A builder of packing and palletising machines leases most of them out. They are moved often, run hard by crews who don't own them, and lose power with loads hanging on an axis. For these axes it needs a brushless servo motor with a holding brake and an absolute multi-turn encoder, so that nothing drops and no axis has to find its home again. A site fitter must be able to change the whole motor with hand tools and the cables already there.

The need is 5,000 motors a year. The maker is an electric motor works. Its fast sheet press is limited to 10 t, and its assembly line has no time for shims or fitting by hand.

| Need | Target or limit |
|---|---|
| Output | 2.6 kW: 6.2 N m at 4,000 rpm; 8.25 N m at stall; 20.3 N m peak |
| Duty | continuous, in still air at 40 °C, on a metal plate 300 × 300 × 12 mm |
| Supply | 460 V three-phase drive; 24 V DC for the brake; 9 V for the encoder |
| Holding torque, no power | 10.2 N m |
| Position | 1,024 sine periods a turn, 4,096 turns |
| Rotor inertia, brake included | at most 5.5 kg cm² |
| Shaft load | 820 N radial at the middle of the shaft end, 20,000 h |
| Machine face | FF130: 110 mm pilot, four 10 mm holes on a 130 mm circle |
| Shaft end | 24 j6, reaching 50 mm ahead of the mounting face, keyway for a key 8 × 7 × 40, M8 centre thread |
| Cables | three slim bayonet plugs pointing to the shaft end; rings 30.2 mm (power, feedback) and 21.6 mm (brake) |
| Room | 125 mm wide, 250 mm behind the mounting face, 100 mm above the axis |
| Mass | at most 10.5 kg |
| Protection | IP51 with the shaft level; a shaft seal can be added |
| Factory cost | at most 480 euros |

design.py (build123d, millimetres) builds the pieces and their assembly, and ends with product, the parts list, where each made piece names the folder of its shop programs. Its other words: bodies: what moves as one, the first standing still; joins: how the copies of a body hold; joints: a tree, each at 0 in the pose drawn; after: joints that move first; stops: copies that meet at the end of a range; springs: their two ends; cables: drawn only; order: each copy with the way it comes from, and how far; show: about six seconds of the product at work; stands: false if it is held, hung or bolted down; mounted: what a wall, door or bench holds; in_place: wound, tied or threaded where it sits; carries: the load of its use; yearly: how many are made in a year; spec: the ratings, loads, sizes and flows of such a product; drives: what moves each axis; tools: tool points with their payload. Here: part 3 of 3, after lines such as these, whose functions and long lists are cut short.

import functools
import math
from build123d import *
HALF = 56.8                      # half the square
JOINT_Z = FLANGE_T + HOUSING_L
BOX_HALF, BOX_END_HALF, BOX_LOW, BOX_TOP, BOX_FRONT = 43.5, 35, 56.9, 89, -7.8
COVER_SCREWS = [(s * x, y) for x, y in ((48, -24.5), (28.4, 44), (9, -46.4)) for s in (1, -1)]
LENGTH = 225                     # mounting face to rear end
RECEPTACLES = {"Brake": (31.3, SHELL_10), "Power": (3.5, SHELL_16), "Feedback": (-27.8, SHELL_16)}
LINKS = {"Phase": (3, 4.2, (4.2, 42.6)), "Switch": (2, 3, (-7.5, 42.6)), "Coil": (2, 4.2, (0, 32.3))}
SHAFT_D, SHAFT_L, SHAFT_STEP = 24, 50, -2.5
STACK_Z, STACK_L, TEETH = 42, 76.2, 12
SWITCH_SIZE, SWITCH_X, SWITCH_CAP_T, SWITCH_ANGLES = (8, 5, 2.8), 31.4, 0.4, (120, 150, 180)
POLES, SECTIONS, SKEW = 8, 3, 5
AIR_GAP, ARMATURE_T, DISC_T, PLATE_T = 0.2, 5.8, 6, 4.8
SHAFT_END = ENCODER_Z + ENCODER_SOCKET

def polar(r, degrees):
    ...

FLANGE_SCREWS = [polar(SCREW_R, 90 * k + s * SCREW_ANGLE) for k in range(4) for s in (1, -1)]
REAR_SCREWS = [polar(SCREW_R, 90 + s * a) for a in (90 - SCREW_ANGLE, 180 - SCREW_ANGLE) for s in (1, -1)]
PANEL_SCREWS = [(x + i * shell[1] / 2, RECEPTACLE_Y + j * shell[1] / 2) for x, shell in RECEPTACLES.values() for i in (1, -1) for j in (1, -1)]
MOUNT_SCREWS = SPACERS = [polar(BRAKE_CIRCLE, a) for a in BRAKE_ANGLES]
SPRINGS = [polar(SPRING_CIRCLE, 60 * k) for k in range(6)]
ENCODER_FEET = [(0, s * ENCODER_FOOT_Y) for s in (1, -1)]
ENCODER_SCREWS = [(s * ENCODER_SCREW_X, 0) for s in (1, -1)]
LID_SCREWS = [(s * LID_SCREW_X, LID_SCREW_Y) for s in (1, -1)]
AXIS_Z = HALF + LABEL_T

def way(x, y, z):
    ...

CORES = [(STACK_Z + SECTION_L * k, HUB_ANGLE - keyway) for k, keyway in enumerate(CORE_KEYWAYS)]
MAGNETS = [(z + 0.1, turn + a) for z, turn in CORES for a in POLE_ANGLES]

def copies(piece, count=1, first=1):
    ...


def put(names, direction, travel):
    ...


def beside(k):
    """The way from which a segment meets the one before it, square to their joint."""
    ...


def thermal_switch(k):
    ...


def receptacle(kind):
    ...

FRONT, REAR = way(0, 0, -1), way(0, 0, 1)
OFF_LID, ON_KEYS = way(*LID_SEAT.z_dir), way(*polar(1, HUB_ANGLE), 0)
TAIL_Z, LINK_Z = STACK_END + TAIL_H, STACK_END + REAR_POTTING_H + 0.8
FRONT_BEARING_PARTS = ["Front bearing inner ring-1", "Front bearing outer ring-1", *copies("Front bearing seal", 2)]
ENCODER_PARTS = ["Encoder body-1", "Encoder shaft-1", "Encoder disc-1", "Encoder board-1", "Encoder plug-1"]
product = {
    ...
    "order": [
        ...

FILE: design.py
        {"group": "stator", "steps": [{"put": ["@upper half"]}, put("@lower half", beside(TEETH // 2), 5),
                                      *({"put": thermal_switch(k), "path": [way(0, 0, -3), way(*polar(25, a), 0)]} for k, a in enumerate(SWITCH_ANGLES))]},
        put("@stator", FRONT, TAIL_Z), put("Stator pin-1", way(0, -1, 0), 12),
        {"put": ["Front potting-1", "Rear potting-1"], "in_place": "poured"},
        {"group": "duct", "steps": [{"put": ["Lead duct-1"]}, put(["Phase socket-1", "Switch socket-1"], way(0, 1, 0), 15)]}, put("@duct", REAR, 60),
        {"group": "front end", "steps": [
            {"put": ["Front flange-1"]}, put("Front bearing O-ring-1", FRONT, 25), put(FRONT_BEARING_PARTS, FRONT, 35), put("Retaining ring-1", FRONT, 15)]},
        put("Front O-ring-1", FRONT, 10), put("@front end", FRONT, 25), put(copies("Flange screw", len(FLANGE_SCREWS)), FRONT, 30),
        {"group": "brake", "steps": [
            {"put": ["Brake magnet body-1"]}, put("Brake dowel-1", REAR, 12), put("Brake coil-1", FRONT, 30), put("Coil socket-1", REAR, 10),
            put(copies("Brake spring", len(SPRINGS)), FRONT, 30), put("Brake armature-1", FRONT, 15), put(copies("Brake spacer", len(SPACERS)), FRONT, 15),
            put("Friction disc-1", FRONT, 15), put("Brake plate-1", FRONT, 15), put(copies("Brake plate screw", len(SPACERS)), FRONT, 30)]},
        # The casting lies with its bore up, which centres the wave spring.
        {"group": "rear end", "steps": [{"put": ["Rear casting-1"]}, put("Wave spring-1", FRONT, 30), put("Rear bearing O-ring-1", FRONT, 20)]},
        {"group": "rotor", "steps": [
            {"put": ["Shaft-1"]}, put("Core key-1", ON_KEYS, 10), *(put(name, REAR, SHAFT_END - z + 5) for name, (z, _) in zip(copies("Rotor core", SECTIONS), CORES)),
            *(put(name, way(*polar(1, a), 0), 10) for name, (_, a) in zip(copies("Rotor magnet", SECTIONS * POLES), MAGNETS)),
            {"put": ["Rotor band-1"], "in_place": "wound"},
            put("Hub key-1", ON_KEYS, 10), put("Brake hub-1", REAR, 90), put("Hub circlip-1", REAR, 70),
            # The coil is fed by its socket until the mounting screws are tight, so that the disc floats and the hub's nose centres it.
            put("@brake", REAR, 80), put(["Rear bearing inner ring-1", "Rear bearing outer ring-1"], REAR, 30),
            put("@rear end", REAR, 45), put(copies("Brake mounting screw", len(MOUNT_SCREWS)), REAR, 45)]},
        # The press holds the casting on the axis. A pilot bar in the shaft's M8 runs in the front bearing before the magnets reach the iron,
        # and then draws the shaft home against the inner ring.
        put("Rear O-ring-1", REAR, 15), put("@rotor", REAR, JOINT_Z + SHAFT_L + 15), put(copies("Rear screw", len(REAR_SCREWS)), REAR, 50),
        *(put(name, FRONT, 20) for name in ("Small receptacle gasket-1", *copies("Large receptacle gasket", 2))),
        *(put(receptacle(kind), FRONT, 20) for kind in RECEPTACLES), put(copies("Receptacle screw", len(PANEL_SCREWS)), FRONT, 25),
        put([f"{kind} plug-1" for kind in LINKS], REAR, 35),
        put("Earth lug-1", REAR, 30), put("Earth washer-1", REAR, 30), put("Earth screw-1", REAR, 35),
        {"group": "encoder", "steps": [{"put": ENCODER_PARTS}, put("Encoder spring plate-1", FRONT, 5), put(copies("Encoder foot screw", len(ENCODER_FEET)), FRONT, 10)]},
        put("@encoder", REAR, 25), put(copies("Spring plate screw", len(ENCODER_SCREWS)), REAR, 25), put("Encoder centre screw-1", REAR, 25),
        put("Cover gasket-1", REAR, 10), put("Encoder cover-1", REAR, 10), put(copies("Cover screw", len(COVER_SCREWS)), REAR, 15),
        put("Lid gasket-1", OFF_LID, 10), put("Box lid-1", OFF_LID, 10), put(copies("Lid washer", len(LID_SCREWS)), OFF_LID, 10), put(copies("Lid screw", len(LID_SCREWS)), OFF_LID, 15),
        {"put": ["Flange label-1"], "path": [way(0, 2, 0), way(0, 0, -25)]}, put("Rating label-1", way(0, -1, 0), 5),
    ],
    "show": [{"move": {"brake": AIR_GAP}, "seconds": 0.4}, {"move": {"shaft": 720}, "seconds": 2.2}, {"move": {"shaft": 540}, "seconds": 0.9},
             {"move": {"shaft": 0}, "seconds": 2.1}, {"move": {"brake": 0}, "seconds": 0.4}],
    "carries": [{"on": ["Shaft-1"], "newtons": 820}],
    "stands": False,
    "mounted": ["Front flange-1"],
    "spec": {"size": [2 * HALF, LENGTH + SHAFT_L, AXIS_Z + BOX_TOP], "grams": 9100, "volts": 460, "watts": 2600, "ip": 51,
             "mates": [["Front flange-1", "PCD 130"], ["Shaft-1", "M8"]], "loads": [{"joint": "shaft", "newton_metres": 20.3}]},
}
